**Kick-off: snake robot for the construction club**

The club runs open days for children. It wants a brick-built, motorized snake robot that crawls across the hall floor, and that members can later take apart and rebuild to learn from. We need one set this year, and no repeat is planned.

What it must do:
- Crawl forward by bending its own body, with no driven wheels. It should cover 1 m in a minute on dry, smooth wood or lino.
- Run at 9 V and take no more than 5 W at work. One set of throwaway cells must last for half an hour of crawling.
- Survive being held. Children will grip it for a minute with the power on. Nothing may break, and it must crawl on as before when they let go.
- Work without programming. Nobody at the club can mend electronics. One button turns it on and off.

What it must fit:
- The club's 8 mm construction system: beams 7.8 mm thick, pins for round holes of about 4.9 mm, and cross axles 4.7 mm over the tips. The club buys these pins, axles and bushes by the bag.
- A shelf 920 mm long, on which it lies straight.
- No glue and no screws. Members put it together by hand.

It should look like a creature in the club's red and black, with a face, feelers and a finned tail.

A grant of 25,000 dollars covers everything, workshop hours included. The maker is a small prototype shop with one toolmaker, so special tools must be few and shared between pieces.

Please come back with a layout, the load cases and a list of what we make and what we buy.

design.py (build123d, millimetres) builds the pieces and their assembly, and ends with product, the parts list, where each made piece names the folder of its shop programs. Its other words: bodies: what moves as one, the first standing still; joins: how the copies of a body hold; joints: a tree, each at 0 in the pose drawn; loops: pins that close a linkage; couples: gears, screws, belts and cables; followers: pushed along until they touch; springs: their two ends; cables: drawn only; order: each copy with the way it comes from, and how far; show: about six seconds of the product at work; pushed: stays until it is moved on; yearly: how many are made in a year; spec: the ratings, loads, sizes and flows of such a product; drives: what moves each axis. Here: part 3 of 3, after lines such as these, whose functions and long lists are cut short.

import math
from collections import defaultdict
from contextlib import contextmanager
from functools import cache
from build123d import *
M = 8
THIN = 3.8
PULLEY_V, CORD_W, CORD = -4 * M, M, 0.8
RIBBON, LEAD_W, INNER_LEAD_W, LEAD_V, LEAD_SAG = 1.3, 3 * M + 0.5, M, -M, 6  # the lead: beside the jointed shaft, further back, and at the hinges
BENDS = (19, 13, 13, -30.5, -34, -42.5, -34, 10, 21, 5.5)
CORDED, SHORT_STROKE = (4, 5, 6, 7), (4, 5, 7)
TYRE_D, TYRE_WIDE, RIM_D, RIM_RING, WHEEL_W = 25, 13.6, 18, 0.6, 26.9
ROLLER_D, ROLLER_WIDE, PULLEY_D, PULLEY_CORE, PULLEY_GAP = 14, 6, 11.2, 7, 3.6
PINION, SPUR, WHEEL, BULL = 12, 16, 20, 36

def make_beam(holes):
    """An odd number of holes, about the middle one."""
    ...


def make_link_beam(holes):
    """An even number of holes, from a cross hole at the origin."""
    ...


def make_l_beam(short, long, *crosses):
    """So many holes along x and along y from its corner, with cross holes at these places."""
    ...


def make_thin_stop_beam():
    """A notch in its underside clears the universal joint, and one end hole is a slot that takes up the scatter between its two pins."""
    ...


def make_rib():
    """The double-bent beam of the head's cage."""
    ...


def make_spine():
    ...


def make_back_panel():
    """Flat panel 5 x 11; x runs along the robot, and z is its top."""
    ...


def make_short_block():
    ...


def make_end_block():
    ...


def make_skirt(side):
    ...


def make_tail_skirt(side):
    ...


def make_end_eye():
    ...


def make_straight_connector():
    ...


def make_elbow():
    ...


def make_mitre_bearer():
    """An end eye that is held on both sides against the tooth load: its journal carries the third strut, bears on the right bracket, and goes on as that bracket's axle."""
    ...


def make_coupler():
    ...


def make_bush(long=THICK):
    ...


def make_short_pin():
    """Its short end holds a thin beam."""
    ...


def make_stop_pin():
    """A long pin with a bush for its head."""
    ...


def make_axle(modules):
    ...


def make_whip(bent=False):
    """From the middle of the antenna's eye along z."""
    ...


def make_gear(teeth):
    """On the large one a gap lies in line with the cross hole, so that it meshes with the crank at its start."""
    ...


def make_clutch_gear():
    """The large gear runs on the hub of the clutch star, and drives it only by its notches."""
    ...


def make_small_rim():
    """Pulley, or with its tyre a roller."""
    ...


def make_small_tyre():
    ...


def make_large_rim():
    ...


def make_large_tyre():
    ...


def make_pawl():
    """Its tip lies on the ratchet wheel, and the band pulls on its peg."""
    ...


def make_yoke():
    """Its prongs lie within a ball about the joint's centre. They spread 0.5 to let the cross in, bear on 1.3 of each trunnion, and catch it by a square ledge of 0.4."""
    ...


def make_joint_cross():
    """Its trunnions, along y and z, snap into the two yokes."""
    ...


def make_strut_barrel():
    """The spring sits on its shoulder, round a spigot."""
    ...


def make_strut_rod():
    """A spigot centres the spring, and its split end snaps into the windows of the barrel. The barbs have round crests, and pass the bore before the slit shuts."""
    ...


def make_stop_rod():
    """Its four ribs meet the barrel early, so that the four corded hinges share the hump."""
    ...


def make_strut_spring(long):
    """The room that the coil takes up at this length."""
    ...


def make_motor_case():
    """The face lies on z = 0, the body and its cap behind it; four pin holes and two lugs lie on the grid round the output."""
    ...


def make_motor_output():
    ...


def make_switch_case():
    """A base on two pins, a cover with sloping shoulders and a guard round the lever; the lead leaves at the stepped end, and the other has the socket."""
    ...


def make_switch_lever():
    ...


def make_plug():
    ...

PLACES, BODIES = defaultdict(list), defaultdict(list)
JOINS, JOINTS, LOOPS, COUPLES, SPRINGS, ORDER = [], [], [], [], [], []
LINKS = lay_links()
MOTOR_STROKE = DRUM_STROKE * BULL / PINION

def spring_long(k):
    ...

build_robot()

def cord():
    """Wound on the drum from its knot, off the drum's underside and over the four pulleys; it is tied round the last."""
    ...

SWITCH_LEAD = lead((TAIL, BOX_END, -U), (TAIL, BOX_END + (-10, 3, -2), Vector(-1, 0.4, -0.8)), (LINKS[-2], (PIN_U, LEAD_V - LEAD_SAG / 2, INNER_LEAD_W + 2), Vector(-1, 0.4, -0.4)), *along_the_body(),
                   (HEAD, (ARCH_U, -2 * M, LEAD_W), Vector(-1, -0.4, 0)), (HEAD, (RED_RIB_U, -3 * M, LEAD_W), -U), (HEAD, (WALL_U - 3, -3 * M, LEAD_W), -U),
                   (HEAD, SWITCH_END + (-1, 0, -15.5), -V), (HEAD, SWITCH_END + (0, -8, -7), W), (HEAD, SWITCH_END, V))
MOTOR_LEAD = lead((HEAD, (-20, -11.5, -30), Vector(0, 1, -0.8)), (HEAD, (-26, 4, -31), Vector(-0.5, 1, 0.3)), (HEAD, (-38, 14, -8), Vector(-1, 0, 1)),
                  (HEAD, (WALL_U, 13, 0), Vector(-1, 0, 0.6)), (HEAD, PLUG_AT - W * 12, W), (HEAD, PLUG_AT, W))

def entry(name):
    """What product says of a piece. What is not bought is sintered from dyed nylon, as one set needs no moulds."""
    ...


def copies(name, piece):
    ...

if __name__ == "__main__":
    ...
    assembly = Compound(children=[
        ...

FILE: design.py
        *copies("Gear 36", make_clutch_gear()),  # Gear 36
        *copies("Grey axle 3", make_axle(3)),  # Grey axle 3
        *copies("Grey axle 5", make_axle(5)),  # Grey axle 5
        *copies("Grey axle 7", make_axle(7)),  # Grey axle 7
        *copies("Grey axle 9", make_axle(9)),  # Grey axle 9
        *copies("Grey bush", make_bush()),  # Grey bush
        *copies("Grey half bush", make_bush(THIN)),  # Grey half bush
        *copies("Grey short pin", make_short_pin()),  # Grey short pin
        *copies("Joint cross", make_joint_cross()),  # Joint cross
        *copies("Large rim", make_large_rim()),  # Large rim
        *copies("Large tyre", make_large_tyre()),  # Large tyre
        *copies("Motor case", make_motor_case()),  # Motor case
        *copies("Motor output", make_motor_output()),  # Motor output
        *copies("Pawl", make_pawl()),  # Pawl
        *copies("Plug", make_plug()),  # Plug
        *copies("Red L-beam 2x3", make_l_beam(2, 3, (0, 2 * M))),  # Red L-beam 2x3
        *copies("Red L-beam 2x4", make_l_beam(2, 4, (0, 3 * M))),  # Red L-beam 2x4
        *copies("Red L-beam 3x5", make_l_beam(3, 5, (2 * M, 0))),  # Red L-beam 3x5
        *copies("Red axle 2", make_axle(2)),  # Red axle 2
        *copies("Red back panel", make_back_panel()),  # Red back panel
        *copies("Red beam 2", make_link_beam(2)),  # Red beam 2
        *copies("Red beam 5", make_beam(5)),  # Red beam 5
        *copies("Red beam 9", make_beam(9)),  # Red beam 9
        *copies("Red beam 11", make_beam(11)),  # Red beam 11
        *copies("Red bush", make_bush()),  # Red bush
        *copies("Red coupler", make_coupler()),  # Red coupler
        *copies("Red elbow", make_elbow()),  # Red elbow
        *copies("Red end block", make_end_block()),  # Red end block
        *copies("Red end eye", make_end_eye()),  # Red end eye
        *copies("Red mitre bearer", make_mitre_bearer()),  # Red mitre bearer
        *copies("Red rib", make_rib()),  # Red rib
        *copies("Red short block", make_short_block()),  # Red short block
        *copies("Red skirt left", make_skirt(1)),  # Red skirt left
        *copies("Red skirt right", make_skirt(-1)),  # Red skirt right
        *copies("Red stop pin", make_stop_pin()),  # Red stop pin
        *copies("Red straight connector", make_straight_connector()),  # Red straight connector
        *copies("Small rim", make_small_rim()),  # Small rim
        *copies("Small tyre", make_small_tyre()),  # Small tyre
        *copies("Spine", make_spine()),  # Spine
        *copies("Stop rod", make_stop_rod()),  # Stop rod
        *copies("Strut barrel", make_strut_barrel()),  # Strut barrel
        *copies("Strut rod", make_strut_rod()),  # Strut rod
        *copies("Strut spring 1", make_strut_spring(spring_long(1))),  # Strut spring 1
        *copies("Strut spring 2", make_strut_spring(spring_long(2))),  # Strut spring 2
        *copies("Strut spring 4", make_strut_spring(spring_long(4))),  # Strut spring 4
        *copies("Strut spring 5", make_strut_spring(spring_long(5))),  # Strut spring 5
        *copies("Strut spring 6", make_strut_spring(spring_long(6))),  # Strut spring 6
        *copies("Strut spring 8", make_strut_spring(spring_long(8))),  # Strut spring 8
        *copies("Strut spring 9", make_strut_spring(spring_long(9))),  # Strut spring 9
        *copies("Switch case", make_switch_case()),  # Switch case
        *copies("Switch lever", make_switch_lever()),  # Switch lever
        *copies("Tail skirt left", make_tail_skirt(1)),  # Tail skirt left
        *copies("Tail skirt right", make_tail_skirt(-1)),  # Tail skirt right
        *copies("Thin stop beam", make_thin_stop_beam()),  # Thin stop beam
        *copies("Timer gear", make_gear(BULL)),  # Timer gear
        *copies("Whip left", make_whip()),  # Whip left
        *copies("Whip right", make_whip(bent=True)),  # Whip right
        *copies("Yoke", make_yoke()),  # Yoke
    ])

FLAT = {f"J{k}": -bend for k, bend in enumerate(BENDS, 1) if k not in CORDED}
STRIDE = 115  # upright, in one cycle of 5 s, on a floor with a friction to 0.45; 98 at 0.5, and from 0.6 the hump stays up
WHEEL_TURN, ROLLER_TURN = (round(math.degrees(2 * STRIDE / d)) for d in (TYRE_D, ROLLER_D))
product = {
    "name": "Brick-built crawling snake robot, a toy",
    "yearly": 1,
    "pieces": {name: entry(name) for name in PLACES},
    "bodies": BODIES,
    "joins": JOINS,  # all are pushed together by hand and come apart again; pins, listed as press, also snap in by their lips
    "joints": JOINTS,
    "loops": LOOPS,
    "couples": COUPLES,
    "followers": [{"joint": "pawl", "between": ["Pawl-1", "Gear 16-4"], "toward": 1}, {"joint": "switch", "between": ["Switch lever-1", "Crank-1"], "pushed": True}],
    "springs": SPRINGS,
    # A blocked body slips the clutch well under the motor's rated torque, and it goes on slipping until the body is let go
    "drives": [{"joint": "motor", "by": ["Motor case-1", "Motor output-1"], "rated": 0.14, "peak": 0.4, "speed": 1320, "brake": False}],
    # One rail, 9 V from six AAA cells, 0.55 A at rated torque, 1.8 A stalled, and up to 3.4 A for a moment at each reversal:
    # battery box (with its fuse; its button, at the rear of the tail, is the stop), plug (4 A), lead along the left rails,
    # reversing switch (5 A), plug (4 A), motor lead, motor. Both leads are flat ribbons that carry both poles.
    # There is no controller, encoder, brake or sensor.
    "cables": [{"d": CORD, "finish": "black fabric", "through": cord()},
               {"d": RIBBON, "finish": "black rubber", "through": SWITCH_LEAD},
               {"d": RIBBON, "finish": "black rubber", "through": MOTOR_LEAD}],
    # Cord and leads go in before the skirts. The cord is knotted in the drum; with the motor run to its flat reversal
    # it gets its dead turns, and is tied just taut with the body flat
    "order": ORDER,
    "show": [{"move": {"motor": round(MOTOR_STROKE), **FLAT, "chin wheel": ROLLER_TURN}, "seconds": 2.5, "steady": True},
             {"move": {"motor": 0, **dict.fromkeys(FLAT, 0), "tail axle": WHEEL_TURN, "left roller": ROLLER_TURN, "right roller": ROLLER_TURN}, "seconds": 2.5, "steady": True}],
    "spec": {"grams": 1100, "volts": 9, "watts": 5},
}
